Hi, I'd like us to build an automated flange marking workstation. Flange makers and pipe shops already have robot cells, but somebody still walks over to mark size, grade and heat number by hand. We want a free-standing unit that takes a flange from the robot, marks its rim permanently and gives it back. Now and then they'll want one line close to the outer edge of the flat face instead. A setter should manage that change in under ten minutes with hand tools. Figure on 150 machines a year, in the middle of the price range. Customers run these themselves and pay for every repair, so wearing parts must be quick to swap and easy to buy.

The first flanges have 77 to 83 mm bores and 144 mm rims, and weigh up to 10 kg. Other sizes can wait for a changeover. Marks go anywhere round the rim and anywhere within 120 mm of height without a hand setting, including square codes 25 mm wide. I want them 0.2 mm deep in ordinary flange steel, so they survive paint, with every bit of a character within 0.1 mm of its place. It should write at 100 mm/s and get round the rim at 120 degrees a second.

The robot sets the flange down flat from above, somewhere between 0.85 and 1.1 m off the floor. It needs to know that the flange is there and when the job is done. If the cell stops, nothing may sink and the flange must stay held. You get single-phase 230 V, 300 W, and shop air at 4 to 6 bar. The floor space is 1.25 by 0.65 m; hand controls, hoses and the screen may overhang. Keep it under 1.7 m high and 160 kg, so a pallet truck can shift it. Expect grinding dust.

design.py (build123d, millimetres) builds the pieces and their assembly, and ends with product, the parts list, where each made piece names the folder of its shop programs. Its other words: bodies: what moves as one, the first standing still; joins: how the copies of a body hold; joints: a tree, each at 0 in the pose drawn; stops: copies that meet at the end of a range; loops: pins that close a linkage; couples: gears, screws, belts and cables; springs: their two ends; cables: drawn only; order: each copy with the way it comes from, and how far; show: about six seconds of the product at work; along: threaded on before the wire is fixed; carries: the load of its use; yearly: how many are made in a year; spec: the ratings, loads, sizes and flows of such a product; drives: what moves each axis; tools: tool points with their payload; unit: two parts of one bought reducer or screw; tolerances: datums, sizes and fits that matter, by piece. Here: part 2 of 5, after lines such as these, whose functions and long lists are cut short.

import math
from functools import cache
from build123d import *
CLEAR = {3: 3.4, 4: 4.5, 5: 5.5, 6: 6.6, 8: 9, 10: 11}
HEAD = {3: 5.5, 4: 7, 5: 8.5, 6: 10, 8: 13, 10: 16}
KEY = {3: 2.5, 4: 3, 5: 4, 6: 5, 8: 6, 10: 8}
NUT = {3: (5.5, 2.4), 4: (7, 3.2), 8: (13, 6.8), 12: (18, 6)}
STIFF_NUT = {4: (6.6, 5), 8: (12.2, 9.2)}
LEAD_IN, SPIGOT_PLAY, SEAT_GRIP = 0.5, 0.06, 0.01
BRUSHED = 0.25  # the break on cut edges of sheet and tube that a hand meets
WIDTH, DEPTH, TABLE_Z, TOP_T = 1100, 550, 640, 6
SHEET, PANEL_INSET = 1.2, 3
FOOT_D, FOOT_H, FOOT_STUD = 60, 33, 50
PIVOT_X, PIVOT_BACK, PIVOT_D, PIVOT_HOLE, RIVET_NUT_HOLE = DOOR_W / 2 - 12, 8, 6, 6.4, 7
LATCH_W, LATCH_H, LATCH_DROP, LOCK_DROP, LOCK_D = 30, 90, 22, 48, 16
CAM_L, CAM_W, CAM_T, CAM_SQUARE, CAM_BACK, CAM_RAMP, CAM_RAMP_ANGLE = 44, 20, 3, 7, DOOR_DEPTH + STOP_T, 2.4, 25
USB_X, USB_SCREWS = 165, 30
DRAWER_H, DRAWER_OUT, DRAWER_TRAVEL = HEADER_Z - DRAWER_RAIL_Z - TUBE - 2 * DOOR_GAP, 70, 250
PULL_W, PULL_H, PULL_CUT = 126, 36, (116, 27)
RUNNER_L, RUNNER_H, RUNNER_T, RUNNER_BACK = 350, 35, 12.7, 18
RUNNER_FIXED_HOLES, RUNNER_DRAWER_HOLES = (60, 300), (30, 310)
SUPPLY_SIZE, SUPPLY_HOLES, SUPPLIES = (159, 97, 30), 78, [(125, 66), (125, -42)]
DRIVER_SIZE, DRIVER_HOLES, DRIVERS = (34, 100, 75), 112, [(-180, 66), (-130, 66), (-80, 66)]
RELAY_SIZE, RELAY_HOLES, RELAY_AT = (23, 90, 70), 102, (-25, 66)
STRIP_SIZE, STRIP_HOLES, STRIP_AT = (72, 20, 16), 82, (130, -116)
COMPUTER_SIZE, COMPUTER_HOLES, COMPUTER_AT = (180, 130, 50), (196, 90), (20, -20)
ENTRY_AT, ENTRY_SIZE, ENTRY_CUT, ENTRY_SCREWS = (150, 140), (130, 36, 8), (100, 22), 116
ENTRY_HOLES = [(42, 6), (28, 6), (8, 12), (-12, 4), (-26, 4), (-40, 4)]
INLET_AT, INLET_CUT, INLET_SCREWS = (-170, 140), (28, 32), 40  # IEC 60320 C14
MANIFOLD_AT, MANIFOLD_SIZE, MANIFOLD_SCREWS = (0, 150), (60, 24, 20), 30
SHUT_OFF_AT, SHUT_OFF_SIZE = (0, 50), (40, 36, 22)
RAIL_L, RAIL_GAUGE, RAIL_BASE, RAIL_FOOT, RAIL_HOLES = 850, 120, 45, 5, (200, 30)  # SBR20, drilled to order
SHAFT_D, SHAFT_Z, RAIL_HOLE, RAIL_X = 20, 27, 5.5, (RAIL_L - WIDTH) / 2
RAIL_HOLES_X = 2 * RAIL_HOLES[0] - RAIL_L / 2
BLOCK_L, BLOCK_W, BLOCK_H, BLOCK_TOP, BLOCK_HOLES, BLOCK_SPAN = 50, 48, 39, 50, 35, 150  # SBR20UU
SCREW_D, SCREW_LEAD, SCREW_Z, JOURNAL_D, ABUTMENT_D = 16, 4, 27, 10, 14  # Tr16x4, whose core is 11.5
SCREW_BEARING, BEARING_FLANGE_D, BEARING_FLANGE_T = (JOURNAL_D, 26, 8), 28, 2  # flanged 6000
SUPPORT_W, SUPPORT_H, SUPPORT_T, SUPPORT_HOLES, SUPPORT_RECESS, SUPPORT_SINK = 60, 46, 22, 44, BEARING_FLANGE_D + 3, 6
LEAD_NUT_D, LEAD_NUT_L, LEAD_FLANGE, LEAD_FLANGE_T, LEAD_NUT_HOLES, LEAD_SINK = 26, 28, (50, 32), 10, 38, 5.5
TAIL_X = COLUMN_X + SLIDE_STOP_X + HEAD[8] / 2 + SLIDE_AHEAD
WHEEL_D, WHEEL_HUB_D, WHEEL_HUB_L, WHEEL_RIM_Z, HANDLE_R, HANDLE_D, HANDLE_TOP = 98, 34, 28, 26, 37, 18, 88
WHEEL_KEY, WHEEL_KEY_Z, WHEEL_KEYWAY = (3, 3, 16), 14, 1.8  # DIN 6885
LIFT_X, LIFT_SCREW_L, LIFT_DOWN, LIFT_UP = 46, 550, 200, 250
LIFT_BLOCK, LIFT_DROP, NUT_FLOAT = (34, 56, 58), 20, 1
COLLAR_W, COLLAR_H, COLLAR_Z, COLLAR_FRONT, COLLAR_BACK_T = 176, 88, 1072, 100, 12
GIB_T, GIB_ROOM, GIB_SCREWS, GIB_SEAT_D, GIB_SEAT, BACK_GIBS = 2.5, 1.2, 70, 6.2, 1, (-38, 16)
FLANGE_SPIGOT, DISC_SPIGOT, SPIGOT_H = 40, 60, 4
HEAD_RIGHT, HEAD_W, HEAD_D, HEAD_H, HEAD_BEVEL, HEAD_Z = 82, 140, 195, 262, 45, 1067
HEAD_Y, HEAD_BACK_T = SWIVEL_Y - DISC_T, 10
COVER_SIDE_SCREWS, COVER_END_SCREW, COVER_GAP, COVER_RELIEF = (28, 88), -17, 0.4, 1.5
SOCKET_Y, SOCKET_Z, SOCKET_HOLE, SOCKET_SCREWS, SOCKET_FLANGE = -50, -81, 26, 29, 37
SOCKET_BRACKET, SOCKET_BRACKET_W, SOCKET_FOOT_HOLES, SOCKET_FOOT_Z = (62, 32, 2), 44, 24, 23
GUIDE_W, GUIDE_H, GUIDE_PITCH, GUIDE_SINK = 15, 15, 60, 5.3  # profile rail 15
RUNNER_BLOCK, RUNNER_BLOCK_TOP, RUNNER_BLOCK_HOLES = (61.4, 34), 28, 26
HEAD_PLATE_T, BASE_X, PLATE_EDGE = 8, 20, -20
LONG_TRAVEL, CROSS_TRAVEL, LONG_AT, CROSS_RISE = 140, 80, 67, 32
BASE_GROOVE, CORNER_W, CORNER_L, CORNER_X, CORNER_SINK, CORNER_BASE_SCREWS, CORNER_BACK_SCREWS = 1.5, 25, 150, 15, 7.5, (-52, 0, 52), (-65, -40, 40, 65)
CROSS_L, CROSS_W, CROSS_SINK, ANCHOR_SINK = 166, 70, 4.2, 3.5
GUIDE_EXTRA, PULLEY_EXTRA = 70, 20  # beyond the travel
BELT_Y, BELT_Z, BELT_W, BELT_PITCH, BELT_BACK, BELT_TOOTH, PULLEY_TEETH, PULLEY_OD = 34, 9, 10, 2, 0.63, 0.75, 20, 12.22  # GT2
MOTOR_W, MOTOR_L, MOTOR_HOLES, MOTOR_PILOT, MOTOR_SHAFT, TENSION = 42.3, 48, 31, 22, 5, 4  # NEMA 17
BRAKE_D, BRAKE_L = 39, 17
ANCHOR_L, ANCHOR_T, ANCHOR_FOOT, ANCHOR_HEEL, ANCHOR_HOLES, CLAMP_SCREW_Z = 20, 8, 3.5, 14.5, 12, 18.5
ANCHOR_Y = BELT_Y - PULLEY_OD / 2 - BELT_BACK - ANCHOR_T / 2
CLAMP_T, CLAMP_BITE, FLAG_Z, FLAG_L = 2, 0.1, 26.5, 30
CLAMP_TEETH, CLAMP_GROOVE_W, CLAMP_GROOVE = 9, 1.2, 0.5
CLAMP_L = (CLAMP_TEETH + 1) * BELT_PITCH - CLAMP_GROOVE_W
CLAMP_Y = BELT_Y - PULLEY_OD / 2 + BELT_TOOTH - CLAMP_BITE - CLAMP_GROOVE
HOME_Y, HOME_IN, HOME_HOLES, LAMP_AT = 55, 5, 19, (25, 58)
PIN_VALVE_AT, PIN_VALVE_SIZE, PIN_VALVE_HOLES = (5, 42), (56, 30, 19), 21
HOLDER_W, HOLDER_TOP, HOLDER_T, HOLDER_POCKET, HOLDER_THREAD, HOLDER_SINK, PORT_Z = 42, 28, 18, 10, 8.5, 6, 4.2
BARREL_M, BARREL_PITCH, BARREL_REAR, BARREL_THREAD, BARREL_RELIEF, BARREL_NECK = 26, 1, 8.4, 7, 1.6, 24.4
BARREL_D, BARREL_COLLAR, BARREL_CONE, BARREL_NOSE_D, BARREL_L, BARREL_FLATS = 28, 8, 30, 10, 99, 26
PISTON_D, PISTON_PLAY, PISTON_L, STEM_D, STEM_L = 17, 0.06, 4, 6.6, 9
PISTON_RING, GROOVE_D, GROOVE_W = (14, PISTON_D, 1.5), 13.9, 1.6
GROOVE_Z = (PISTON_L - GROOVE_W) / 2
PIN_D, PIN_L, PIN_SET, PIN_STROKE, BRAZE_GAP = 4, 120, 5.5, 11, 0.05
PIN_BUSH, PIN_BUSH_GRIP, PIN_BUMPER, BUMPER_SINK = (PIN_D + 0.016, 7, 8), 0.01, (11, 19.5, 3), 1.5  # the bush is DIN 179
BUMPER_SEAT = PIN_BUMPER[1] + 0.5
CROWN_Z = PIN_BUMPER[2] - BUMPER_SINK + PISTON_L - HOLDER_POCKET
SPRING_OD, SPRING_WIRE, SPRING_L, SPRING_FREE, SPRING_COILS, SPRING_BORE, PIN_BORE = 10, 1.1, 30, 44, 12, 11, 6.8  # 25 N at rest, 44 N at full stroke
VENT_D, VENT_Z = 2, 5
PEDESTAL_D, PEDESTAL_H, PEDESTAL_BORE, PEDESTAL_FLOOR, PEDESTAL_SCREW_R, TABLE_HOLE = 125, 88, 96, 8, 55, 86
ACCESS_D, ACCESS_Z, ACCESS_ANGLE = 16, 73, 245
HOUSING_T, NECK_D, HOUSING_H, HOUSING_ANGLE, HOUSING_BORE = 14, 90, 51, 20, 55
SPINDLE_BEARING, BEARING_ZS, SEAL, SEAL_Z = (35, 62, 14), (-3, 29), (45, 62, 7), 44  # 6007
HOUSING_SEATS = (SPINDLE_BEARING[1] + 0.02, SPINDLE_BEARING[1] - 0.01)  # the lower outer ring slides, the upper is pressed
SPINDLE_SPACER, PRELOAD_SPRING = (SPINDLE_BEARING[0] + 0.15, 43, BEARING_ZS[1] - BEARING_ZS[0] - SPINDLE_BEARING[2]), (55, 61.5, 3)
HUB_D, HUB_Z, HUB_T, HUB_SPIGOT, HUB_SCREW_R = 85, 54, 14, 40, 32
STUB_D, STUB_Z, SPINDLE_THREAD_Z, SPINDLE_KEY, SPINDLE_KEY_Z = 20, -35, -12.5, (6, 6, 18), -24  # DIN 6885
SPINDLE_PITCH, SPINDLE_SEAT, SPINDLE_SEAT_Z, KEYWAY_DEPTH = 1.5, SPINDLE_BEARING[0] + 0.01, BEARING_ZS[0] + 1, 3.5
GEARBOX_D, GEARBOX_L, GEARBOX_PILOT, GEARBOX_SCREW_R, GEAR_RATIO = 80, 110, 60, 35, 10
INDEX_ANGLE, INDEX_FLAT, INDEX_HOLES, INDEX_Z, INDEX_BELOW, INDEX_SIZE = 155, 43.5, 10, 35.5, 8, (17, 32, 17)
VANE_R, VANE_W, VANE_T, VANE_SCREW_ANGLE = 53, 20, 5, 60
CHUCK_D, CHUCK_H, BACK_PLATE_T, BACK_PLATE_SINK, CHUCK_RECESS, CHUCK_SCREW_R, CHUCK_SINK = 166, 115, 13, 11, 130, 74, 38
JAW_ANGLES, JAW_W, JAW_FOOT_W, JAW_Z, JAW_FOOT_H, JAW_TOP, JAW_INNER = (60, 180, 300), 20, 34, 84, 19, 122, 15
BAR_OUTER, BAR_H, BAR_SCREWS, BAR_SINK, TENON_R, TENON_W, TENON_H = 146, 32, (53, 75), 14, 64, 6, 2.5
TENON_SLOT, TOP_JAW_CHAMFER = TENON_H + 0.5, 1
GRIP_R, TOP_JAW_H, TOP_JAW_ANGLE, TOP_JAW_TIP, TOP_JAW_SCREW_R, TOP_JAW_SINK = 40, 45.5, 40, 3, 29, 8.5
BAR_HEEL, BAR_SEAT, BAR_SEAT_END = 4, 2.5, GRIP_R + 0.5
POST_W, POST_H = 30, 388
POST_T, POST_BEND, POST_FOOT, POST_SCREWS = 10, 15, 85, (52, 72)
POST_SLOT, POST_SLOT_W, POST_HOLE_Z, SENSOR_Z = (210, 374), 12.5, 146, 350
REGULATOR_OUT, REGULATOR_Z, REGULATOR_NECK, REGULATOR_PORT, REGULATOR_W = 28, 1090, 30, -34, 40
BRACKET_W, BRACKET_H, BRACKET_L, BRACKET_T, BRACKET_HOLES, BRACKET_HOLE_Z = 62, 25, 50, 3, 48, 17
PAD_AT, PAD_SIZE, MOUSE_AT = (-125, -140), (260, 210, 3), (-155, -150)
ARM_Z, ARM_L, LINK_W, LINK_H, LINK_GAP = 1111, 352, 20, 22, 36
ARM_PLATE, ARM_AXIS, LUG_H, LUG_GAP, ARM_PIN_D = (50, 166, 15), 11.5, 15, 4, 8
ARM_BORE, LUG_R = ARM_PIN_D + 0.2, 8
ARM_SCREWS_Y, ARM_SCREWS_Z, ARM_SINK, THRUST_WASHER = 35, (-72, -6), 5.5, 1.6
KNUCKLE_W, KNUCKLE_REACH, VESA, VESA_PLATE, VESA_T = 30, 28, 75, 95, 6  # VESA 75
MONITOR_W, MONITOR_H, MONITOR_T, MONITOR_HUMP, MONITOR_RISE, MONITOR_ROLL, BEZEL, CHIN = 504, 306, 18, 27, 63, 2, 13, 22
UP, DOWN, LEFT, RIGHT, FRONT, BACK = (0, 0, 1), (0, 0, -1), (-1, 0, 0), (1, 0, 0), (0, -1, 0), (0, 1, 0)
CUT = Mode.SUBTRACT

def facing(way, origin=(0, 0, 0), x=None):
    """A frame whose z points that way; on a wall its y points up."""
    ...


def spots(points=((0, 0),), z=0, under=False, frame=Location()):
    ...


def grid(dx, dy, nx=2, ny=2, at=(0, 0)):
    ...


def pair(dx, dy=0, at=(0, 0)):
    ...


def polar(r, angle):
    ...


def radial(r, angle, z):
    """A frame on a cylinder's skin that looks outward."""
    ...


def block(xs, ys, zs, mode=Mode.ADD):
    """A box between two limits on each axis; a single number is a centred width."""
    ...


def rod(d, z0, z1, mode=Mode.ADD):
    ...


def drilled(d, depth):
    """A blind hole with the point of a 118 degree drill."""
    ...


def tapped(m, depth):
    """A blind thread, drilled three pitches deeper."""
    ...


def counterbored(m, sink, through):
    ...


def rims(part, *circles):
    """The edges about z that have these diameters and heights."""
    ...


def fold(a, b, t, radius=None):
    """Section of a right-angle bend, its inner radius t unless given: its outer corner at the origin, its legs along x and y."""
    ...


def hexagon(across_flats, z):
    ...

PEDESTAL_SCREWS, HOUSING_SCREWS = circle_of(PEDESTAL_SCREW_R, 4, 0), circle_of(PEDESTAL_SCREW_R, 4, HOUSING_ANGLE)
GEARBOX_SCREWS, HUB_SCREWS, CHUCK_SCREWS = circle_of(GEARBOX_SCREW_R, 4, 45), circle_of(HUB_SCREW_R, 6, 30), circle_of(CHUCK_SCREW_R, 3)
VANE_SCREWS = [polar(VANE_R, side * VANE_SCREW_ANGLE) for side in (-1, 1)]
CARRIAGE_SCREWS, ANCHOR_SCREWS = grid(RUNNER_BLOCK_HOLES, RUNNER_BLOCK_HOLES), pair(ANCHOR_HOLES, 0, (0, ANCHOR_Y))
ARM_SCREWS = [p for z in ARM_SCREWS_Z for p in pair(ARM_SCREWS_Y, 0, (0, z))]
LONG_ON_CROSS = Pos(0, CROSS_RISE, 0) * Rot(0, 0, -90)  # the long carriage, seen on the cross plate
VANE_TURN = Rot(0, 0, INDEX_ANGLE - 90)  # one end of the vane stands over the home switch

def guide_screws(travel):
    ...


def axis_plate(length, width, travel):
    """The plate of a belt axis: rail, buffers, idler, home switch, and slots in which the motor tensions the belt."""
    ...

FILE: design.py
def make_corner_block():
    """It braces the base plate on the back plate against the pin's recoil."""
    with BuildPart() as corner:
        block(CORNER_L, CORNER_W, CORNER_W)
        for way, xs in ((DOWN, CORNER_BASE_SCREWS), (FRONT, CORNER_BACK_SCREWS)):
            with spots([(x, 0) for x in xs], CORNER_W / 2, frame=facing(way)):
                counterbored(5, CORNER_SINK, CORNER_W)
    return corner.part


def make_socket_bracket():
    """It holds the head's socket in a window of the cover, which comes off without any lead."""
    with BuildPart() as bracket:
        extrude(facing(FRONT) * fold(*SOCKET_BRACKET), amount=SOCKET_BRACKET_W / 2, both=True)
        with spots([(-SOCKET_Y - HEAD_BACK_T, 0)]):
            Hole(SOCKET_HOLE / 2)
            with GridLocations(SOCKET_SCREWS, SOCKET_SCREWS, 2, 2):
                Hole(CLEAR[3] / 2)
        with spots(pair(SOCKET_FOOT_HOLES, 0, (0, SOCKET_FOOT_Z)), frame=facing(RIGHT)):
            Hole(CLEAR[4] / 2)
    return bracket.part


def make_cross_plate():
    with BuildPart() as plate:
        add(axis_plate(CROSS_L, CROSS_W, CROSS_TRAVEL))
        with spots(CARRIAGE_SCREWS, frame=LONG_ON_CROSS):
            counterbored(4, CROSS_SINK, HEAD_PLATE_T)
        with spots(ANCHOR_SCREWS, frame=LONG_ON_CROSS):
            counterbored(3, ANCHOR_SINK, HEAD_PLATE_T)
    return plate.part


def make_belt_anchor():
    """The belt's back lies on its face; the clamp is screwed solid onto its heel."""
    heel = CLAMP_Y - ANCHOR_Y
    with BuildPart() as anchor:
        block(ANCHOR_L, ANCHOR_T, (ANCHOR_FOOT, RUNNER_BLOCK_TOP))
        block(ANCHOR_L, (0, heel), (ANCHOR_HEEL, RUNNER_BLOCK_TOP))
        with spots(pair(ANCHOR_HOLES), RUNNER_BLOCK_TOP):
            tapped(3, 6.5)
        with Locations(facing(BACK, (0, 0, CLAMP_SCREW_Z))):
            Hole(4 / 2)
    return anchor.part


def make_belt_clamp():
    """The grooves in its short leg take the belt's teeth; its long leg is the flag that the home switch sees."""
    with BuildPart() as clamp:
        extrude(facing(LEFT, x=BACK) * fold(FLAG_L, FLAG_Z - ANCHOR_FOOT, CLAMP_T), amount=CLAMP_L / 2, both=True)
        with BuildSketch(Plane.XZ), Locations(*grid(BELT_PITCH, 0, CLAMP_TEETH, 1, (0, ANCHOR_FOOT - FLAG_Z))):
            SlotCenterToCenter(2 * (ANCHOR_HEEL - ANCHOR_FOOT), CLAMP_GROOVE_W, rotation=90)
        extrude(amount=-CLAMP_GROOVE, mode=CUT)
        with Locations(facing(BACK, (0, 0, CLAMP_SCREW_Z - FLAG_Z))):
            Hole(CLEAR[4] / 2)
    return clamp.part


def folded_head_cover():
    """One blank: front, bevel and left side, with top and bottom folded from the front. It is open toward the work."""
    slant = math.tan(math.radians(22.5))
    knee, inset = HEAD_BEVEL - HEAD_W, SHEET + COVER_GAP
    start = knee + 2 * SHEET * slant + COVER_RELIEF
    with BuildPart() as cover:
        with BuildSketch() as wall:
            outer = [(-HEAD_W, HEAD_BEVEL - HEAD_D), (knee, -HEAD_D)]
            inner = [(knee + SHEET * slant, SHEET - HEAD_D), (SHEET - HEAD_W, HEAD_BEVEL - HEAD_D + SHEET * slant)]
            Polygon((-HEAD_W, 0), *outer, (0, -HEAD_D), (0, SHEET - HEAD_D), *inner, (SHEET - HEAD_W, 0), align=None)
            for corners, radius in ((inner, SHEET), (outer, 2 * SHEET)):
                fillet([wall.vertices().sort_by_distance((*p, 0))[0] for p in corners], radius)
        extrude(amount=HEAD_H / 2, both=True)
        for side in (1, -1):
            top = side * HEAD_H / 2
            block((start - COVER_RELIEF, 0), (-HEAD_D, 0), (top, top - side * 3 * SHEET), CUT)
            extrude(facing(LEFT if side > 0 else RIGHT, (start / 2, -HEAD_D, top), BACK) * fold(4 * SHEET, 4 * SHEET, SHEET), amount=-start / 2, both=True)
            with BuildSketch(Plane.XY.offset(top)):
                shoulder = HEAD_BEVEL - HEAD_D + inset * slant
                root = 2 * SHEET - HEAD_D
                Polygon((0, 0), (inset - HEAD_W, 0), (inset - HEAD_W, shoulder), (inset - HEAD_W + shoulder - root - SHEET, root + SHEET), (0, root + SHEET), align=None)
            extrude(amount=-side * SHEET)
        with Locations((COVER_END_SCREW, -HEAD_BACK_T / 2)):
            Hole(CLEAR[4] / 2)
        with Locations(facing(LEFT, (-HEAD_W, 0, 0))):
            with spots([(HEAD_BACK_T / 2, z) for z in COVER_SIDE_SCREWS]):
                Hole(CLEAR[4] / 2, SHEET)
        with BuildSketch(Plane(facing(LEFT, (-HEAD_W, SOCKET_Y, SOCKET_Z)))):
            RectangleRounded(SOCKET_FLANGE + 2, SOCKET_FLANGE + 2, 5)
        extrude(amount=-SHEET, mode=CUT)
    return cover.part


def make_head_cover():
    with BuildPart() as cover:
        add(folded_head_cover())
        edges = cover.edges().filter_by(lambda edge: edge.length > HEAD_BEVEL)
        seams = [edge for edge in edges if abs(edge.center().Z) > HEAD_H / 2 - SHEET / 2 and edge.center().X < HEAD_BEVEL - HEAD_W]
        chamfer([*edges.group_by(Axis.X)[-1], *edges.group_by(Axis.Y)[-1], *seams], BRUSHED)
    return cover.part


def make_pin_holder():
    floor = HOLDER_T - HOLDER_POCKET
    with BuildPart() as holder:
        block(HOLDER_W, (-HOLDER_W / 2, HOLDER_TOP), (0, HOLDER_T))
        fillet(holder.edges().filter_by(Axis.Z), 2)
        rod(BARREL_M - BARREL_PITCH, floor, HOLDER_T, CUT)
        rod(BARREL_M, HOLDER_T - HOLDER_THREAD, HOLDER_T, CUT)
        with spots(z=floor):
            rod(BUMPER_SEAT, 0, -BUMPER_SINK, CUT)
            drilled(4.2, 5)
        with Locations(facing(FRONT, (0, -HOLDER_W / 2, PORT_Z))):
            drilled(2.5, HOLDER_W / 2)
            tapped(5, 5.5)
        with spots(CARRIAGE_SCREWS, HOLDER_T):
            counterbored(4, HOLDER_SINK, HOLDER_T)
        with spots(ANCHOR_SCREWS, HOLDER_T):
            counterbored(3, ANCHOR_SINK, HOLDER_T)
    return holder.part


def make_pin_barrel():
    """The striker is guided at two short places only: the piston in the hardened cylinder, and the needle in the carbide bush."""
    with BuildPart() as barrel:
        with BuildSketch(Plane.XZ):
            Polygon((0, 0), (BARREL_D / 2, 0), (BARREL_D / 2, BARREL_COLLAR), (BARREL_NOSE_D / 2, BARREL_CONE), (BARREL_NOSE_D / 2, BARREL_L), (0, BARREL_L), align=None)
        revolve(axis=Axis.Z)
        rod(BARREL_M, -BARREL_THREAD, -BARREL_RELIEF)
        chamfer(rims(barrel, (BARREL_M, -BARREL_THREAD)), (BARREL_M - BARREL_NECK) / 2)
        rod(BARREL_NECK, -BARREL_REAR, 0)
        rod(PISTON_D, -BARREL_REAR, CROWN_Z + PIN_STROKE, CUT)
        rod(SPRING_BORE, 0, CROWN_Z + SPRING_L, CUT)
        rod(PIN_BORE, 0, BARREL_L, CUT)
        rod(PIN_BUSH[1] - PIN_BUSH_GRIP, BARREL_L - PIN_BUSH[2], BARREL_L, CUT)
        chamfer(rims(barrel, (PIN_BUSH[1] - PIN_BUSH_GRIP, BARREL_L)), 0.3)
        chamfer(rims(barrel, (PISTON_D, -BARREL_REAR), (BARREL_NOSE_D, BARREL_L)), LEAD_IN)
        with PolarLocations(BARREL_FLATS / 2, 2, 90):
            block((0, 5), BARREL_D, (0, BARREL_CONE), CUT)  # spanner flats
        with Locations(facing(FRONT, (0, 0, VENT_Z))):
            rod(VENT_D, 0, BARREL_D / 2, CUT)
    return barrel.part


def make_pin_piston():
    """It is kept light, so that it returns fast, and its PTFE ring runs on dry air. The long stem holds the needle square."""
    land = PISTON_D - PISTON_PLAY
    with BuildPart() as piston:
        rod(land, 0, PISTON_L)
        rod(STEM_D, PISTON_L, PISTON_L + STEM_L)
        chamfer(rims(piston, (land, 0), (land, PISTON_L), (STEM_D, PISTON_L + STEM_L)), 0.3)
        add(Pos(0, 0, GROOVE_Z) * ring(GROOVE_D, PISTON_D, GROOVE_W), mode=CUT)
        rod(PIN_D + 2 * BRAZE_GAP, PIN_SET, PISTON_L + STEM_L, CUT)
    return piston.part


def make_return_spring():
    with BuildPart() as spring:
        rod(SPRING_OD, 0, SPRING_L)
        Hole(SPRING_OD / 2 - SPRING_WIRE)
    return spring.part


# ---------------------------------------------------------------- rotary axis

def make_pedestal():
    with BuildPart() as pedestal:
        rod(PEDESTAL_D, 0, PEDESTAL_H)
        rod(PEDESTAL_BORE, PEDESTAL_FLOOR, PEDESTAL_H, CUT)
        Hole(GEARBOX_PILOT / 2)
        chamfer(rims(pedestal, (PEDESTAL_D, 0), (PEDESTAL_D, PEDESTAL_H), (PEDESTAL_BORE, PEDESTAL_H), (GEARBOX_PILOT, 0)), LEAD_IN)
        with spots(GEARBOX_SCREWS):
            Hole(CLEAR[6] / 2)
        with spots(PEDESTAL_SCREWS, under=True):
            tapped(6, 12)
        with spots(HOUSING_SCREWS, PEDESTAL_H):
            tapped(6, 13)
        with Locations(radial(0, ACCESS_ANGLE, ACCESS_Z)):
            rod(ACCESS_D, 0, PEDESTAL_D, CUT)  # for the key that clamps the coupling
    return pedestal.part


def make_bearing_housing():
    (lower, upper), width, spigot = HOUSING_SEATS, SPINDLE_BEARING[2], PEDESTAL_BORE - SPIGOT_PLAY
    with BuildPart() as housing:
        rod(spigot, -SPIGOT_H, 0)
        rod(PEDESTAL_D, 0, HOUSING_T)
        rod(NECK_D, HOUSING_T, HOUSING_H)
        Hole(HOUSING_BORE / 2)
        rod(lower, -SPIGOT_H, BEARING_ZS[0] + width + PRELOAD_SPRING[2], CUT)
        rod(upper, BEARING_ZS[1], HOUSING_H, CUT)
        chamfer(rims(housing, (spigot, -SPIGOT_H), (PEDESTAL_D, 0), (NECK_D, HOUSING_H), (lower, -SPIGOT_H), (upper, HOUSING_H)), LEAD_IN)
        chamfer(rims(housing, (PEDESTAL_D, HOUSING_T)), 1.5)
        with spots(HOUSING_SCREWS):
            Hole(CLEAR[6] / 2)
        with Locations(radial(INDEX_FLAT, INDEX_ANGLE, INDEX_Z)):  # seat of the home switch
            block(NECK_D / 2, (-INDEX_BELOW, HOUSING_H), (0, 5), CUT)
            with spots(pair(INDEX_HOLES)):
                tapped(3, 6)
    return housing.part


def make_spindle():
    seat, _, width = SPINDLE_BEARING
    top, spigot = HUB_Z + HUB_T, HUB_SPIGOT - SPIGOT_PLAY
    with BuildPart() as spindle:
        rod(STUB_D, STUB_Z, SPINDLE_THREAD_Z)
        rod(seat, SPINDLE_THREAD_Z, SPINDLE_SEAT_Z)  # M35x1.5 for the KM7 nut
        rod(SPINDLE_SEAT, SPINDLE_SEAT_Z, HUB_Z)  # k5 for the 6007 bearings
        rod(SEAL[0], BEARING_ZS[1] + width, HUB_Z)
        rod(HUB_D, HUB_Z, top)
        rod(spigot, top, top + SPIGOT_H)
        chamfer(rims(spindle, (STUB_D, STUB_Z), (seat, SPINDLE_THREAD_Z), (SEAL[0], BEARING_ZS[1] + width)), 1)
        chamfer(rims(spindle, (HUB_D, HUB_Z), (HUB_D, top), (spigot, top + SPIGOT_H)), LEAD_IN)
        with spots(HUB_SCREWS):
            Hole(6 / 2)
        with BuildSketch(Plane(radial(STUB_D / 2, 0, SPINDLE_KEY_Z))):
            SlotOverall(SPINDLE_KEY[2], SPINDLE_KEY[0], rotation=90)
        extrude(amount=-KEYWAY_DEPTH, mode=CUT)
    return spindle.part


def make_spindle_spacer():
    """The KM7 nut clamps both inner rings on it; the preload comes from the wave spring alone."""
    return ring(*SPINDLE_SPACER)


def make_chuck_back_plate():
    top, spigot = BACK_PLATE_T + SPIGOT_H, CHUCK_RECESS - SPIGOT_PLAY
    with BuildPart() as plate:
        rod(CHUCK_D, 0, BACK_PLATE_T)
        rod(spigot, BACK_PLATE_T, top)
        rod(HUB_SPIGOT, 0, SPIGOT_H + 1, CUT)
        chamfer(rims(plate, (CHUCK_D, 0), (CHUCK_D, BACK_PLATE_T), (spigot, top), (HUB_SPIGOT, 0)), LEAD_IN)
        with spots(HUB_SCREWS, top):
            counterbored(6, BACK_PLATE_SINK, top)
        with spots(CHUCK_SCREWS):
            Hole(10 / 2)
        with spots(VANE_SCREWS, under=True, frame=VANE_TURN):
            tapped(5, 9)
    return plate.part


def make_home_vane():
    """It covers the home switch for one half of the turn, so the switch tells which way home lies and the hoses always unwind."""
    with BuildPart() as vane:
        with BuildSketch(Plane.XZ), Locations((VANE_R, -VANE_T / 2)):
            Rectangle(VANE_W, VANE_T)
        revolve(axis=Axis.Z)
        split(bisect_by=Plane.YZ)
        with spots(VANE_SCREWS):
            CounterSinkHole(CLEAR[5] / 2, 1.12 * 5, counter_sink_angle=90)  # ISO 10642 M5
    return vane.part


def make_jaw_bar():
    """The flange lies on the three bars. The heel at the inner end takes the top jaw's gripping force."""
    with BuildPart() as bar:
        block((JAW_INNER - BAR_HEEL, BAR_OUTER), JAW_W, (0, BAR_H))
        block((JAW_INNER, BAR_SEAT_END), JAW_W, (BAR_H - BAR_SEAT, BAR_H), CUT)
        with Locations((TENON_R, 0)):
            block(TENON_W, JAW_W, (0, TENON_SLOT), CUT)
        with spots([(r, 0) for r in BAR_SCREWS], BAR_H):
            counterbored(8, BAR_SINK, BAR_H)
        with spots([(TOP_JAW_SCREW_R, 0)], BAR_H - BAR_SEAT):
            tapped(8, 15)
    return bar.part


def make_top_jaw():
    """A sector that grips in the flange's bore."""
    with BuildPart() as jaw:
        with BuildSketch() as sector:
            with BuildLine():
                tips = [polar(GRIP_R, side * TOP_JAW_ANGLE) for side in (-1, 1)]
                ThreePointArc(tips[0], (GRIP_R, 0), tips[1])
                Polyline(tips[1], (JAW_INNER, JAW_W / 2), (JAW_INNER, -JAW_W / 2), tips[0])
            make_face()
            fillet([sector.vertices().sort_by_distance((*tip, 0))[0] for tip in tips], TOP_JAW_TIP)
        extrude(amount=TOP_JAW_H, dir=UP)
        chamfer(jaw.edges().group_by(Axis.Z)[-1], TOP_JAW_CHAMFER)  # leads the flange on
        with spots([(TOP_JAW_SCREW_R, 0)], TOP_JAW_H):
            counterbored(8, TOP_JAW_SINK, TOP_JAW_H)
    return jaw.part


# ---------------------------------------------------------------- posts, brackets, monitor arm

def folded_sensor_post():
    with BuildPart() as post:
        extrude(facing(RIGHT) * fold(POST_FOOT, POST_H, POST_T, POST_BEND), amount=POST_W / 2, both=True)
        with BuildSketch(Plane.XZ):
            with Locations((0, sum(POST_SLOT) / 2)):
                RectangleRounded(POST_SLOT_W, POST_SLOT[1] - POST_SLOT[0], 2)
            with Locations((0, POST_HOLE_Z)):
                Circle(CLEAR[4] / 2)
        extrude(amount=-POST_T, mode=CUT)
        with spots([(0, y) for y in POST_SCREWS]):
            Hole(CLEAR[5] / 2)
    return post.part


def make_sensor_post():
    with BuildPart() as post:
        add(folded_sensor_post())
        sides, slot = post.edges().group_by(Axis.X), post.edges().filter_by_position(Axis.Z, POST_SLOT[0] - 1, POST_SLOT[1] + 1)
        ends = [edge for axis in (Axis.Y, Axis.Z) for edge in post.edges().filter_by(Axis.X).group_by(axis)[-1]]
        chamfer([*sides[0], *sides[-1], *ends, *slot], BRUSHED)
    return post.part


def make_regulator_bracket():
    with BuildPart() as bracket:
        extrude(facing(FRONT) * fold(BRACKET_L, BRACKET_H, BRACKET_T), amount=BRACKET_W / 2, both=True)
        with spots([(REGULATOR_OUT, 0)]):
            Hole(REGULATOR_NECK / 2 + 0.25)
        with spots(pair(BRACKET_HOLES, 0, (0, BRACKET_HOLE_Z)), frame=facing(RIGHT)):
            Hole(CLEAR[4] / 2)
        with Locations(facing(RIGHT, (0, 0, COLLAR_Z + GIB_SCREWS / 2 - REGULATOR_Z))):
            Hole(CLEAR[4] / 2)  # for the key that sets the gib, with the regulator let down from its ring nut
    return bracket.part


ARM_HALF = LINK_GAP / 2 + LINK_H
LUGS = [(-ARM_HALF - THRUST_WASHER - LUG_H, -ARM_HALF - THRUST_WASHER), (ARM_HALF + LUG_GAP, ARM_HALF + LUG_GAP + LUG_H)]


def make_arm_bracket():
    w, h, t = ARM_PLATE
    with BuildPart() as bracket:
        with BuildSketch():
            RectangleRounded(w, h, 8)
        extrude(amount=t)
        for span in LUGS:
            block(LINK_W, span, (t, t + ARM_AXIS + LINK_W / 2))
        fillet(bracket.edges().filter_by(Axis.Y).group_by(Axis.Z)[-1], LUG_R)
        with Locations(facing(BACK, (0, 0, t + ARM_AXIS))):
            Hole(ARM_BORE / 2)
        with spots(ARM_SCREWS, t):
            counterbored(5, ARM_SINK, t)
    return bracket.part


def make_arm_link():
    with BuildPart() as link:
        with BuildSketch(), Locations((ARM_L / 2, 0)):
            SlotCenterToCenter(ARM_L, LINK_W)
        extrude(amount=LINK_H / 2, both=True)
        with spots([(0, 0), (ARM_L, 0)]):
            Hole(ARM_BORE / 2)
    return link.part


def make_arm_spacer():
    with BuildPart() as spacer:
        Cylinder(LINK_W / 2, LINK_GAP)
        chamfer(spacer.edges().filter_by(GeomType.CIRCLE), LEAD_IN)
        Hole(ARM_BORE / 2)
    return spacer.part


def make_monitor_knuckle():
    with BuildPart() as knuckle:
        block(KNUCKLE_W, (-KNUCKLE_REACH, LINK_W / 2), LINK_GAP)
        fillet(knuckle.edges().filter_by(Axis.Z).group_by(Axis.Y)[-1], 8)
        Hole(ARM_BORE / 2)
        with spots(z=KNUCKLE_REACH, frame=facing(FRONT)):
            tapped(6, 12)
    return knuckle.part


def make_monitor_plate():
    with BuildPart() as plate:
        with BuildSketch():
            RectangleRounded(VESA_PLATE, VESA_PLATE, 8)
        extrude(amount=-VESA_T)
        CounterSinkHole(CLEAR[6] / 2, 1.12 * 6, counter_sink_angle=90)  # ISO 10642 M6
        with GridLocations(VESA, VESA, 2, 2):
            Hole(CLEAR[4] / 2)
    return plate.part


# ---------------------------------------------------------------- standard parts

@cache
def cap_screw(m, length):
    """ISO 4762."""
    with BuildPart() as screw:
        rod(m, -length, 0)
        rod(HEAD[m], 0, m)
        chamfer(rims(screw, (m, -length), (HEAD[m], m)), m / 10)
        extrude(hexagon(KEY[m], m), amount=-0.55 * m, mode=CUT)
    return screw.part


@cache
def button_screw(m, length):
    """ISO 7380."""
    with BuildPart() as screw:
        rod(m, -length, 0)
        rod(1.9 * m, 0, 0.55 * m)
        fillet(rims(screw, (1.9 * m, 0.55 * m)), 0.5 * m)
        extrude(hexagon(0.6 * m, 0.55 * m), amount=-0.33 * m, mode=CUT)
    return screw.part


@cache
def countersunk_screw(m, length):
    """ISO 10642."""
    with BuildPart() as screw:
        rod(m, -length, 0)
        Cone(m / 2, 1.12 * m, 0.62 * m, align=(Align.CENTER, Align.CENTER, Align.MAX))
        extrude(hexagon(KEY[m] - 1, 0), amount=-0.44 * m, mode=CUT)
    return screw.part


@cache
def set_screw(m, length):
    """ISO 4026."""
    with BuildPart() as screw:
        rod(m, -length, 0)
        chamfer(rims(screw, (m, -length)), m / 10)
        extrude(hexagon(m / 2, 0), amount=-0.65 * m, mode=CUT)
    return screw.part


@cache
def shoulder_screw(d, length, m, thread):
    top = length + d / 2 + 1.5
    with BuildPart() as screw:
        rod(m, -thread, 0)
        rod(d, 0, length)
        rod(d + 4, length, top)
        extrude(hexagon(d / 2, top), amount=-2.5, mode=CUT)
    return screw.part


@cache
def nut(m, across_flats, h):
    with BuildPart() as hex_nut:
        extrude(hexagon(across_flats, 0), amount=h)
        Hole(m / 2)
    return hex_nut.part


@cache
def ring(bore, outside, h):
    """A washer, seal or plain ring."""
    with BuildPart() as disc:
        rod(outside, 0, h)
        Hole(bore / 2)
    return disc.part


def inner_ring(bore, outside, width):
    return ring(bore, bore + 0.32 * (outside - bore), width)


def outer_ring(bore, outside, width):
    """With the balls and seals."""
    return ring(bore + 0.32 * (outside - bore) + 0.1, outside, width)


@cache
def make_flanged_ring():
    """The outer ring of a lead screw's bearing."""
    _, outside, width = SCREW_BEARING
    with BuildPart() as outer:
        add(outer_ring(*SCREW_BEARING))
        add(Pos(0, 0, width - BEARING_FLANGE_T) * ring(outside - 1, BEARING_FLANGE_D, BEARING_FLANGE_T))
    return outer.part


@cache
def standoff(m, across_flats, h, stud=0):
    with BuildPart() as post:
        extrude(hexagon(across_flats, 0), amount=h)
        rod(m, 3 if stud else 0, h, CUT)
        if stud:
            rod(m, -stud, 0)
    return post.part


@cache
def parallel_key(w, h, length):
    with BuildPart() as key:
        with BuildSketch():
            SlotOverall(length, w, rotation=90)
        extrude(amount=h)
    return key.part


@cache
def stiff_nut(m):
    """ISO 10511."""
    (across_flats, h), (crown, top) = NUT[m], STIFF_NUT[m]
    with BuildPart() as stiff:
        extrude(hexagon(across_flats, 0), amount=h)
        rod(crown, h, top)
        Hole(m / 2)
    return stiff.part


@cache
def make_rivet_nut():
    with BuildPart() as rivet:
        rod(10, 0, 1)
        rod(RIVET_NUT_HOLE, -10, 0)
        Hole(5 / 2)
    return rivet.part


def make_spindle_nut():
    """KM7."""
    with BuildPart() as lock:
        add(ring(35, 52, 8))
        chamfer(rims(lock, (52, 8)), 4, 2)
        with PolarLocations(26, 4):
            block(4, 5, (0, 8), CUT)
    return lock.part


def o_ring(bore, cord):
    with BuildPart() as seal:
        Torus((bore + cord) / 2, cord / 2)
    return seal.part


ARM_PIN_L = LUGS[1][1] - LUGS[0][0] + 0.4


def make_arm_pin():
    with BuildPart() as pin:
        rod(14, 0, 3)
        rod(ARM_PIN_D, -ARM_PIN_L, 0)
        rod(6, -ARM_PIN_L - 0.75, -ARM_PIN_L)  # groove for DIN 6799 6
        rod(ARM_PIN_D, -ARM_PIN_L - 4, -ARM_PIN_L - 0.75)
        chamfer(rims(pin, (ARM_PIN_D, -ARM_PIN_L - 4), (14, 3)), 1)
    return pin.part


def make_e_clip():
    with BuildPart() as clip:
        add(ring(6, 12, 0.7))
        block((0, 6), 5.2, (0, 0.7), CUT)
    return clip.part


# ---------------------------------------------------------------- bought units: cabinet

@cache
def make_foot_stud():
    with BuildPart() as stud:
        rod(12, 8, FOOT_H + FOOT_STUD)
        extrude(hexagon(17, FOOT_H), amount=-7)
    return stud.part


@cache
def make_foot_base():
    with BuildPart() as base:
        with BuildSketch(Plane.XZ):
            Polygon((0, 0), (FOOT_D / 2, 0), (FOOT_D / 2, 9), (12, 24), (0, 24), align=None)
        revolve(axis=Axis.Z)
        fillet(rims(base, (FOOT_D, 9)), 4)
        rod(12, 8, 24, CUT)
    return base.part


@cache
def make_runner_outer():
    stop = RUNNER_L - DRAWER_TRAVEL - 4
    with BuildPart() as rail:
        block((0, RUNNER_L + SHEET), RUNNER_H, (0, 9.3))
        block((0, RUNNER_L), 28, (SHEET, 9.3), CUT)
        block((0, RUNNER_L), 32.6, (4.9, 8.1), CUT)  # ball tracks
        block((stop - 4, stop), 8, (0, 7))
        with spots([(x, 0) for x in RUNNER_FIXED_HOLES]):
            Hole(CLEAR[4] / 2)
    return rail.part


@cache
def make_runner_inner():
    with BuildPart() as rail:
        block((0, RUNNER_L), 26.4, (4, RUNNER_T))
        block((0, RUNNER_L), 32.4, (5, 8))  # rows of balls
        block((0, RUNNER_L - 4), 24, (4, 8), CUT)
        with spots([(x, 0) for x in RUNNER_DRAWER_HOLES]):
            Hole(4 / 2)
        with spots([(RUNNER_FIXED_HOLES[0] + DRAWER_OUT, 0)]):
            Hole(12 / 2)
    return rail.part


def make_drawer_pull():
    w, h = (size - 0.4 for size in PULL_CUT)
    with BuildPart() as pull:
        block(PULL_W, PULL_H, (0, 2.5))
        chamfer(pull.edges().group_by(Axis.Z)[-1], 1.5)
        block(w, h, (-13, 0))
        with BuildSketch(Plane.YZ):  # barbs
            Polygon((-h / 2 - 0.8, -SHEET), (-h / 2, -5), (h / 2, -5), (h / 2 + 0.8, -SHEET), align=None)
        extrude(amount=10, both=True)
        block(w - 2.4, h - 2.4, (-11.8, 2.5), CUT)
        block(w, (h / 2 - 7, h / 2), (0.5, 2.5))  # finger lip
    return pull.part


@cache
def make_latch_housing():
    with BuildPart() as housing:
        with BuildSketch(), Locations((0, -LATCH_DROP)):
            SlotOverall(LATCH_H, LATCH_W, rotation=90)
        extrude(amount=4)
        fillet(housing.edges().group_by(Axis.Z)[-1], 2.5)
        rod(22, -16, 0)
        with Locations((0, -LOCK_DROP)):
            rod(LOCK_D, -10, 8)
            block(2, 9, (5, 8), CUT)
        Hole(12.1 / 2)
        with BuildSketch(Plane.XY.offset(-16)):  # quarter-turn stop
            Circle(9)
            with Locations((-2, -2)):
                Rectangle(12, 12, align=Align.MIN, mode=Mode.INTERSECT)
        extrude(amount=3, mode=CUT)
    return housing.part

@cache
def make_latch_handle():
    with BuildPart() as handle:
        with BuildSketch(Plane.XY.offset(4.1)):
            Circle(9)
            Rectangle(18, 36, align=(Align.CENTER, Align.MAX))
        extrude(amount=6)
        fillet(handle.edges().group_by(Axis.Z)[-1], 2.5)
        rod(12, -CAM_BACK, 4.1)
        rod(16, -CAM_BACK, -16.1)
        block((0, 8), 4, (-16.1, -13.2))
        block(CAM_SQUARE, CAM_SQUARE, (0.2 - CAM_BACK - CAM_T, 0))
        rod(5, -CAM_BACK - CAM_T, -11, CUT)
    return handle.part


def make_button_body():
    with BuildPart() as body:
        rod(30, 0, 10)
        chamfer(rims(body, (30, 10)), 2)
        rod(22, 4, 10, CUT)
        rod(22, -14, 0)
        block(15, 15, (-44, -14))
    return body.part


def make_button_lens():
    with BuildPart() as lens:
        rod(22, 4, 12)
        fillet(rims(lens, (22, 12)), 1.5)
    return lens.part


@cache
def make_blanking_plug():
    with BuildPart() as plug:
        rod(27, 0, 3)
        fillet(rims(plug, (27, 3)), 1.5)
        rod(22, -10, 0)
        rod(17, -10, 0, CUT)
    return plug.part


def make_usb_socket():
    with BuildPart() as socket:
        with BuildSketch():
            SlotCenterToCenter(USB_SCREWS, 10)
        extrude(amount=-7)
        block(20, 11, (-30, 0))
        block(12.5, 5.1, (-9, 0), CUT)
        block(11, (0, 1.8), (-9, -0.5))
        with spots(pair(USB_SCREWS)):
            Hole(3 / 2)
    return socket.part


def make_mains_inlet():
    with BuildPart() as inlet:
        with BuildSketch():
            RectangleRounded(50, 36, 4)
        extrude(amount=3)
        block(INLET_CUT[0] - 0.6, INLET_CUT[1] - 0.6, (-22, 0))
        block(24, (-4, 12), (-14, 3), CUT)
        with spots([(-7, 2), (0, 6), (7, 2)]):
            block(2, 4, (-14, -1))
        with spots(pair(INLET_SCREWS)):
            Hole(CLEAR[3] / 2)
    return inlet.part


def make_cell_socket():
    with BuildPart() as socket:
        rod(20, 0, 3)
        rod(16, -14, 10)
        rod(12, 2, 10, CUT)
    return socket.part


def make_cable_entry():
    w, h, t = ENTRY_SIZE
    with BuildPart() as entry:
        with BuildSketch():
            RectangleRounded(w, h, 5)
        extrude(amount=t)
        for x, d in ENTRY_HOLES:
            with Locations((x, 0)):
                Hole(d / 2 + 0.25)
        with spots(pair(ENTRY_SCREWS)):
            Hole(4 / 2)
    return entry.part


def make_air_manifold():
    w, h, t = MANIFOLD_SIZE
    with BuildPart() as manifold:
        block(w, h, (0, t))
        with Locations(*[facing(way, (way[0] * w / 2, way[1] * h / 2, t - 6)) for way in (LEFT, RIGHT, FRONT)]):
            rod(12, 0, 10)
            rod(8, 4, 10, CUT)
        with spots(pair(MANIFOLD_SCREWS)):
            Hole(4 / 2, 9)
    return manifold.part


def make_shut_off_valve():
    """The shop's air comes in from below."""
    w, h, t = SHUT_OFF_SIZE
    with BuildPart() as valve:
        block(w, h, (0, t))
        with Locations(*[facing(way, (0, way[1] * h / 2, MANIFOLD_SIZE[2] - 6)) for way in (BACK, FRONT)]):
            rod(12, 0, 10)
            rod(8, 4, 10, CUT)
        rod(22, t, t + 4)
        block(6, 30, (t + 4, t + 14))
        with spots(pair(MANIFOLD_SCREWS)):
            Hole(4 / 2, 9)
    return valve.part


def grommet(hole, bore, wall):
    with BuildPart() as rubber:
        rod(hole + 3, 0, 2)
        rod(hole, -wall, 0)
        rod(hole + 1.6, -wall - 2, -wall)
        Hole(bore / 2)
    return rubber.part


@cache
def make_power_supply():
    w, h, t = SUPPLY_SIZE
    with BuildPart() as supply:
        block(w, h, (0, t))
        block((-w / 2, 16 - w / 2), h - 20, (t / 2, t), CUT)
        with spots(grid(0, 9.5, 1, 8, (8 - w / 2, 0))):  # terminal barriers
            block(12, 1, (t / 2, t - 8))
        with spots(grid(12, 0, 9, 1, (10, 0))):
            block(4, h - 24, (t - 1, t), CUT)
        with spots(pair(SUPPLY_HOLES)):
            Hole(3 / 2, 5)
    return supply.part


def lugged_case(size, holes):
    """A case with a screw lug at each end."""
    w, h, t = size
    with BuildPart() as case:
        block(w, h, (0, t))
        block(w, holes + 10, (0, 4))
        with spots(pair(0, holes)):
            Hole(CLEAR[4] / 2)
    return case.part


@cache
def make_stepper_driver():
    w, h, t = DRIVER_SIZE
    with BuildPart() as driver:
        add(lugged_case(DRIVER_SIZE, DRIVER_HOLES))
        with spots(pair(0, h / 2)):  # plug-in terminals
            block(12, 36, (t, t + 10))
        with Locations(*[(-w / 2, 0, z) for z in range(12, t, 8)]):  # heat sink
            Box(12, h, 4, mode=CUT)
    return driver.part


def make_safety_relay():
    return lugged_case(RELAY_SIZE, RELAY_HOLES)


def make_terminal_strip():
    length, w, t = STRIP_SIZE
    with BuildPart() as strip:
        add(lugged_case((w, length, t), STRIP_HOLES))
        with spots(grid(0, 11.5, 1, 6)):
            block(w, 10, (t - 5, t), CUT)
    return strip.part


@cache
def cable_clip(d):
    """It grips two leads of this diameter that run along x."""
    with BuildPart() as clip:
        block(4 * d + 1, 4 * d + 1, (0, 3))
        block(6, 2 * d + 4, (0, d + 6))
        block(6, 2 * d + 0.4, (3.8, d + 4.2), CUT)
    return clip.part


@cache
def make_earth_lug():
    with BuildPart() as lug:
        rod(8, 0, 1)
        block(5, (0, 16), (0, 1))
        block(5, (8, 16), (0, 5))
        Hole(4.3 / 2)
    return lug.part


def make_computer():
    w, d, h = COMPUTER_SIZE
    with BuildPart() as computer:
        block(w, d, (0, h))
        block(COMPUTER_HOLES[0] + 14, COMPUTER_HOLES[1] + 20, (0, 2))
        with spots(grid(10, 0, 17, 1)):
            block(5, d, (h - 8, h), CUT)
        with spots(grid(*COMPUTER_HOLES)):
            Hole(CLEAR[4] / 2)
    return computer.part


def make_keyboard():
    with BuildPart() as keyboard:
        with BuildSketch():
            RectangleRounded(380, 130, 6)
        extrude(amount=12)
        with spots(grid(19, 19, 19, 6)):
            block(16, 16, (12, 17))
    return keyboard.part


def make_mouse_pad():
    with BuildPart() as pad:
        with BuildSketch():
            RectangleRounded(*PAD_SIZE[:2], 10)
        extrude(amount=PAD_SIZE[2])
    return pad.part


def make_mouse():
    layers = [(0, 0, 50, 28), (8, 0, 54, 31), (20, 3, 48, 29), (30, 8, 35, 22), (36, 11, 18, 12), (37.5, 12, 6, 4)]  # height, shift, half length, half width
    with BuildPart() as mouse:
        for z, x, a, b in layers:
            with BuildSketch(Plane((x, 0, z))):
                Ellipse(a, b)
        loft()
        with Locations(facing(FRONT, (-28, 0, 22))):
            Cylinder(10, 6)
    return mouse.part


def make_monitor_case():
    front = MONITOR_HUMP + MONITOR_T
    with BuildPart() as case:
        with BuildSketch(Plane((0, MONITOR_RISE, MONITOR_HUMP))):
            RectangleRounded(MONITOR_W, MONITOR_H, 6)
        extrude(amount=MONITOR_T)
        fillet(case.edges().group_by(Axis.Z)[-1], 2)
        for z, w, h in ((0, 260, 150), (MONITOR_HUMP, 380, 220)):
            with BuildSketch(Plane((0, 25, z))):
                RectangleRounded(w, h, 25)
        loft()
        with Locations((0, MONITOR_RISE)):
            block(MONITOR_W - 2 * BEZEL, (CHIN - MONITOR_H / 2, MONITOR_H / 2 - BEZEL), (front - 4, front), CUT)
        with GridLocations(VESA, VESA, 2, 2):
            Hole(4 / 2, 8)
    return case.part


def make_monitor_screen():
    front = MONITOR_HUMP + MONITOR_T
    with BuildPart() as screen:
        with Locations((0, MONITOR_RISE)):
            block(MONITOR_W - 2 * BEZEL - 3, (CHIN - MONITOR_H / 2 + 1.5, MONITOR_H / 2 - BEZEL - 1.5), (front - 4, front - 2))
    return screen.part


# ---------------------------------------------------------------- bought units: slide and lift

@cache
def make_shaft_support():
    with BuildPart() as support:
        block(RAIL_L, RAIL_BASE, (0, RAIL_FOOT))
        with BuildSketch(Plane.YZ):
            Polygon((-9, 0), (9, 0), (9, 10), (4, 15), (4, SHAFT_Z), (-4, SHAFT_Z), (-4, 15), (-9, 10), align=None)
            with Locations((0, SHAFT_Z)):
                Circle(SHAFT_D / 2, mode=CUT)
        extrude(amount=RAIL_L / 2, both=True)
        with spots(grid(*RAIL_HOLES, 4, 2, (RAIL_HOLES_X, 0))):
            Hole(RAIL_HOLE / 2)
    return support.part


@cache
def make_guide_shaft():
    with BuildPart() as shaft:
        with Locations(facing(RIGHT, (0, 0, SHAFT_Z))):
            Cylinder(SHAFT_D / 2, RAIL_L)
        chamfer(shaft.edges().filter_by(GeomType.CIRCLE), 1)
    return shaft.part


@cache
def make_bushing_block():
    with BuildPart() as bushing:
        block(BLOCK_L, BLOCK_W, (-BLOCK_H, 0))
        with Locations(facing(RIGHT, (0, 0, SHAFT_Z - BLOCK_TOP))):
            Hole(SHAFT_D / 2 + 0.03)
        with BuildSketch(Plane.YZ):
            Polygon((-3, SHAFT_Z - BLOCK_TOP), (-11, -BLOCK_H), (11, -BLOCK_H), (3, SHAFT_Z - BLOCK_TOP), align=None)
        extrude(amount=BLOCK_L / 2, both=True, mode=CUT)
        with GridLocations(BLOCK_HOLES, BLOCK_HOLES, 2, 2):
            Hole(6 / 2, 13)
        with Locations(facing(FRONT, (0, -BLOCK_W / 2, SHAFT_Z - BLOCK_TOP))):
            Hole(3.5, 5)  # the screw that sets the play
    return bushing.part


def lead_screw(length, tail):
    """Rolled stock with machined ends; z = 0 is the outer face of its support."""
    end = WHEEL_HUB_L - 0.5
    with BuildPart() as screw:
        rod(SCREW_D, -SUPPORT_T - length, -SUPPORT_T)
        chamfer(screw.edges().filter_by(GeomType.CIRCLE), (SCREW_D - ABUTMENT_D) / 2)
        if tail:
            rod(JOURNAL_D + 0.01, -SUPPORT_T - length - tail, -SUPPORT_T - length)  # m5 for the tail bearing
        rod(JOURNAL_D, -SUPPORT_T, end)  # h6: the nut clamps the inner rings, their spacer and the wheel's hub
        rod(8, end, end + 14)
        chamfer(rims(screw, (JOURNAL_D, end), (8, end + 14)), LEAD_IN)
        with BuildSketch(Plane(radial(JOURNAL_D / 2, 0, WHEEL_KEY_Z))):
            SlotOverall(WHEEL_KEY[2], WHEEL_KEY[0], rotation=90)
        extrude(amount=-WHEEL_KEYWAY, mode=CUT)
    return screw.part


def make_slide_screw():
    return lead_screw(TAIL_X + WIDTH / 2 - SUPPORT_T - 1, 11)


def make_lift_screw():
    return lead_screw(LIFT_SCREW_L, 0)


@cache
def lead_nut():
    with BuildPart() as bronze:
        with BuildSketch():
            Circle(LEAD_FLANGE[0] / 2)
            Rectangle(LEAD_FLANGE[0] + 2, LEAD_FLANGE[1], mode=Mode.INTERSECT)
        extrude(amount=LEAD_FLANGE_T)
        rod(LEAD_NUT_D, -LEAD_NUT_L, 0)
        Hole(SCREW_D / 2 + 0.1)
    return bronze.part


def make_slide_lead_nut():
    with BuildPart() as bronze:
        add(lead_nut())
        with spots(pair(LEAD_NUT_HOLES), LEAD_FLANGE_T):
            counterbored(5, LEAD_SINK, LEAD_FLANGE_T)
    return bronze.part


def make_lift_lead_nut():
    """The block stands on its flange. It floats, with end play, on two shoulder screws, and so finds the screw whatever the tube's size."""
    with BuildPart() as bronze:
        add(lead_nut())
        with spots(pair(LEAD_NUT_HOLES)):
            Hole(PIVOT_D / 2 + NUT_FLOAT)
    return bronze.part


@cache
def make_handwheel():
    with BuildPart() as wheel:
        with BuildSketch(Plane.XZ), Locations((WHEEL_D / 2 - 7, WHEEL_RIM_Z)):
            RectangleRounded(14, 17, 6)
        revolve(axis=Axis.Z)
        rod(WHEEL_D - 14, WHEEL_RIM_Z - 7, WHEEL_RIM_Z - 1)
        rod(WHEEL_HUB_D, 1.5, WHEEL_HUB_L)
        rod(ABUTMENT_D, 0, 1.5)  # the steel hub bears on the inner ring
        with Locations((HANDLE_R, 0)):
            rod(HANDLE_D, WHEEL_RIM_Z - 2, HANDLE_TOP)
        fillet(wheel.edges().sort_by(Axis.Z)[-1], 3)
        Hole(JOURNAL_D / 2)
        block((0, JOURNAL_D / 2 + 1.4), WHEEL_KEY[0], (0, WHEEL_HUB_L), CUT)
    return wheel.part


def make_clamp_knob():
    """z = 0 is its nylon tip."""
    with BuildPart() as knob:
        rod(8, 0, 25)
        rod(16, 25, 38)
        with BuildSketch(Plane.XY.offset(38)):
            Circle(20)
            with PolarLocations(23, 7):
                Circle(6, mode=CUT)
        extrude(amount=12)
    return knob.part


# ---------------------------------------------------------------- bought units: head

def guide_section(play):
    with BuildSketch(Plane.YZ) as section:
        Rectangle(GUIDE_W + 2 * play, GUIDE_H + play, align=(Align.CENTER, Align.MIN))
        with Locations(*pair(GUIDE_W + 1, 0, (0, 9.5))):
            Circle(2.5 - play, mode=CUT)
    return section.sketch


def profile_rail(travel):
    with BuildPart() as rail:
        extrude(guide_section(0), amount=(travel + GUIDE_EXTRA) / 2, both=True)
        with spots(guide_screws(travel), GUIDE_H):
            CounterBoreHole(CLEAR[4] / 2, 7.5 / 2, GUIDE_SINK)
    return rail.part


@cache
def make_rail_carriage():
    length, w = RUNNER_BLOCK
    with BuildPart() as carriage:
        block(39.4, w, (4.3, RUNNER_BLOCK_TOP))
        block(length, w - 1, (4.3, RUNNER_BLOCK_TOP - 1.2))  # end caps and wipers
        extrude(guide_section(0.05), amount=length / 2, both=True, mode=CUT)
        with spots(CARRIAGE_SCREWS, RUNNER_BLOCK_TOP):
            Hole(4 / 2, 5.5)
        with Locations(facing(LEFT, (-length / 2, 0, 21))):  # grease nipple
            rod(7, 0, 2.5)
            rod(4.5, 2.5, 5.3)
    return carriage.part


@cache
def make_head_motor():
    with BuildPart() as motor:
        block(MOTOR_W, MOTOR_W, (-MOTOR_L, 0))
        chamfer(motor.edges().filter_by(Axis.Z), 4.5)
        rod(MOTOR_PILOT, 0, 2)
        block(16, (0, MOTOR_W / 2 + 6), (1 - MOTOR_L, 9 - MOTOR_L))  # keyed socket
        rod(26, 9 - MOTOR_L, -8, CUT)
        rod(MOTOR_SHAFT + 0.1, 2 - MOTOR_L, 2, CUT)
        with GridLocations(MOTOR_HOLES, MOTOR_HOLES, 2, 2):
            Hole(3 / 2, 5)
    return motor.part


@cache
def make_head_rotor():
    with BuildPart() as rotor:
        rod(MOTOR_SHAFT, 3 - MOTOR_L, 24)
        rod(25.6, 9.1 - MOTOR_L, -8.1)
        block((2, 3), MOTOR_SHAFT, (3, 24), CUT)
    return rotor.part


def make_motor_brake():
    """It comes built onto the motor's back."""
    with BuildPart() as brake:
        rod(BRAKE_D, -BRAKE_L, 0)
        chamfer(rims(brake, (BRAKE_D, -BRAKE_L)), 1)
    return brake.part


def toothed_wheel():
    """GT2, centred on the belt, with two flanges."""
    half = BELT_W / 2 + 0.5
    with BuildPart() as wheel:
        with BuildSketch():
            Circle(PULLEY_OD / 2)
            with PolarLocations(PULLEY_OD / 2 - 0.2, PULLEY_TEETH):
                Circle(0.58, mode=CUT)
        extrude(amount=half, both=True)
        rod(16, half, half + 1)
        rod(16, -half - 1, -half)
    return wheel.part


@cache
def make_drive_pulley():
    with BuildPart() as pulley:
        add(toothed_wheel())
        rod(16, -13.5, -6)
        Hole(MOTOR_SHAFT / 2)
        with Locations(radial(0, 0, -10)):
            rod(3, 0, 8, CUT)
    return pulley.part


@cache
def make_idler_pulley():
    with BuildPart() as idler:
        add(toothed_wheel())
        rod(8, 0.2 - BELT_Z, 6.8)
        Hole(5.06 / 2)
    return idler.part


def timing_belt(travel, at):
    """One tooth stands at the middle of the clamp."""
    span = travel + 2 * PULLEY_EXTRA
    with BuildPart() as belt:
        with BuildSketch():
            SlotCenterToCenter(span, PULLEY_OD + 2 * BELT_BACK)
            SlotCenterToCenter(span, PULLEY_OD, mode=CUT)
            with GridLocations(BELT_PITCH, PULLEY_OD - BELT_TOOTH, span // BELT_PITCH - 5 + at % BELT_PITCH, 2):
                Rectangle(1.1, BELT_TOOTH)
        extrude(amount=BELT_W / 2, both=True)
    return belt.part


@cache
def make_home_switch():
    with BuildPart() as switch:
        block(7, HOME_HOLES + 7, (0, 3))
        block(7, 11, (0, 22))
        with spots(pair(0, HOME_HOLES)):
            Hole(CLEAR[3] / 2)
    return switch.part


def make_work_lamp():
    with BuildPart() as lamp:
        block(60, 12, (0, 4))
        with GridLocations(16, 0, 3, 1):
            rod(6, 4, 6)
    return lamp.part


def make_pin_valve():
    length, w, t = PIN_VALVE_SIZE
    with BuildPart() as valve:
        block((-18, length - 18), w, (0, t))
        with Locations(*[facing(BACK, (x, w / 2, t / 2)) for x in (-10, 10)]):
            rod(11, 0, 12)
            rod(6, 6, 12, CUT)
        with spots(pair(0, PIN_VALVE_HOLES)):
            Hole(CLEAR[3] / 2)
    return valve.part


def make_elbow_fitting():
    with BuildPart() as elbow:
        rod(5, -4, 0)
        extrude(hexagon(8, 0), amount=4)
        rod(10, 4, 18)
        with Locations(facing(RIGHT, (0, 0, 12))):
            rod(9.5, 0, 17)
            rod(11, 17, 19)
            rod(6, 10, 19, CUT)
            rod(2.4, 0, 10, CUT)
        rod(2.5, -4, 14, CUT)
    return elbow.part


@cache
def straight_fitting(thread, tube, length):
    with BuildPart() as fitting:
        rod(thread, -7, 0)
        extrude(hexagon(14, 0), amount=length - 3)
        rod(tube + 2, length - 3, length)
        rod(tube + 5, length - 1.5, length)  # release ring
        Hole(tube / 2 - 1)
        rod(tube, 2, length, CUT)
    return fitting.part
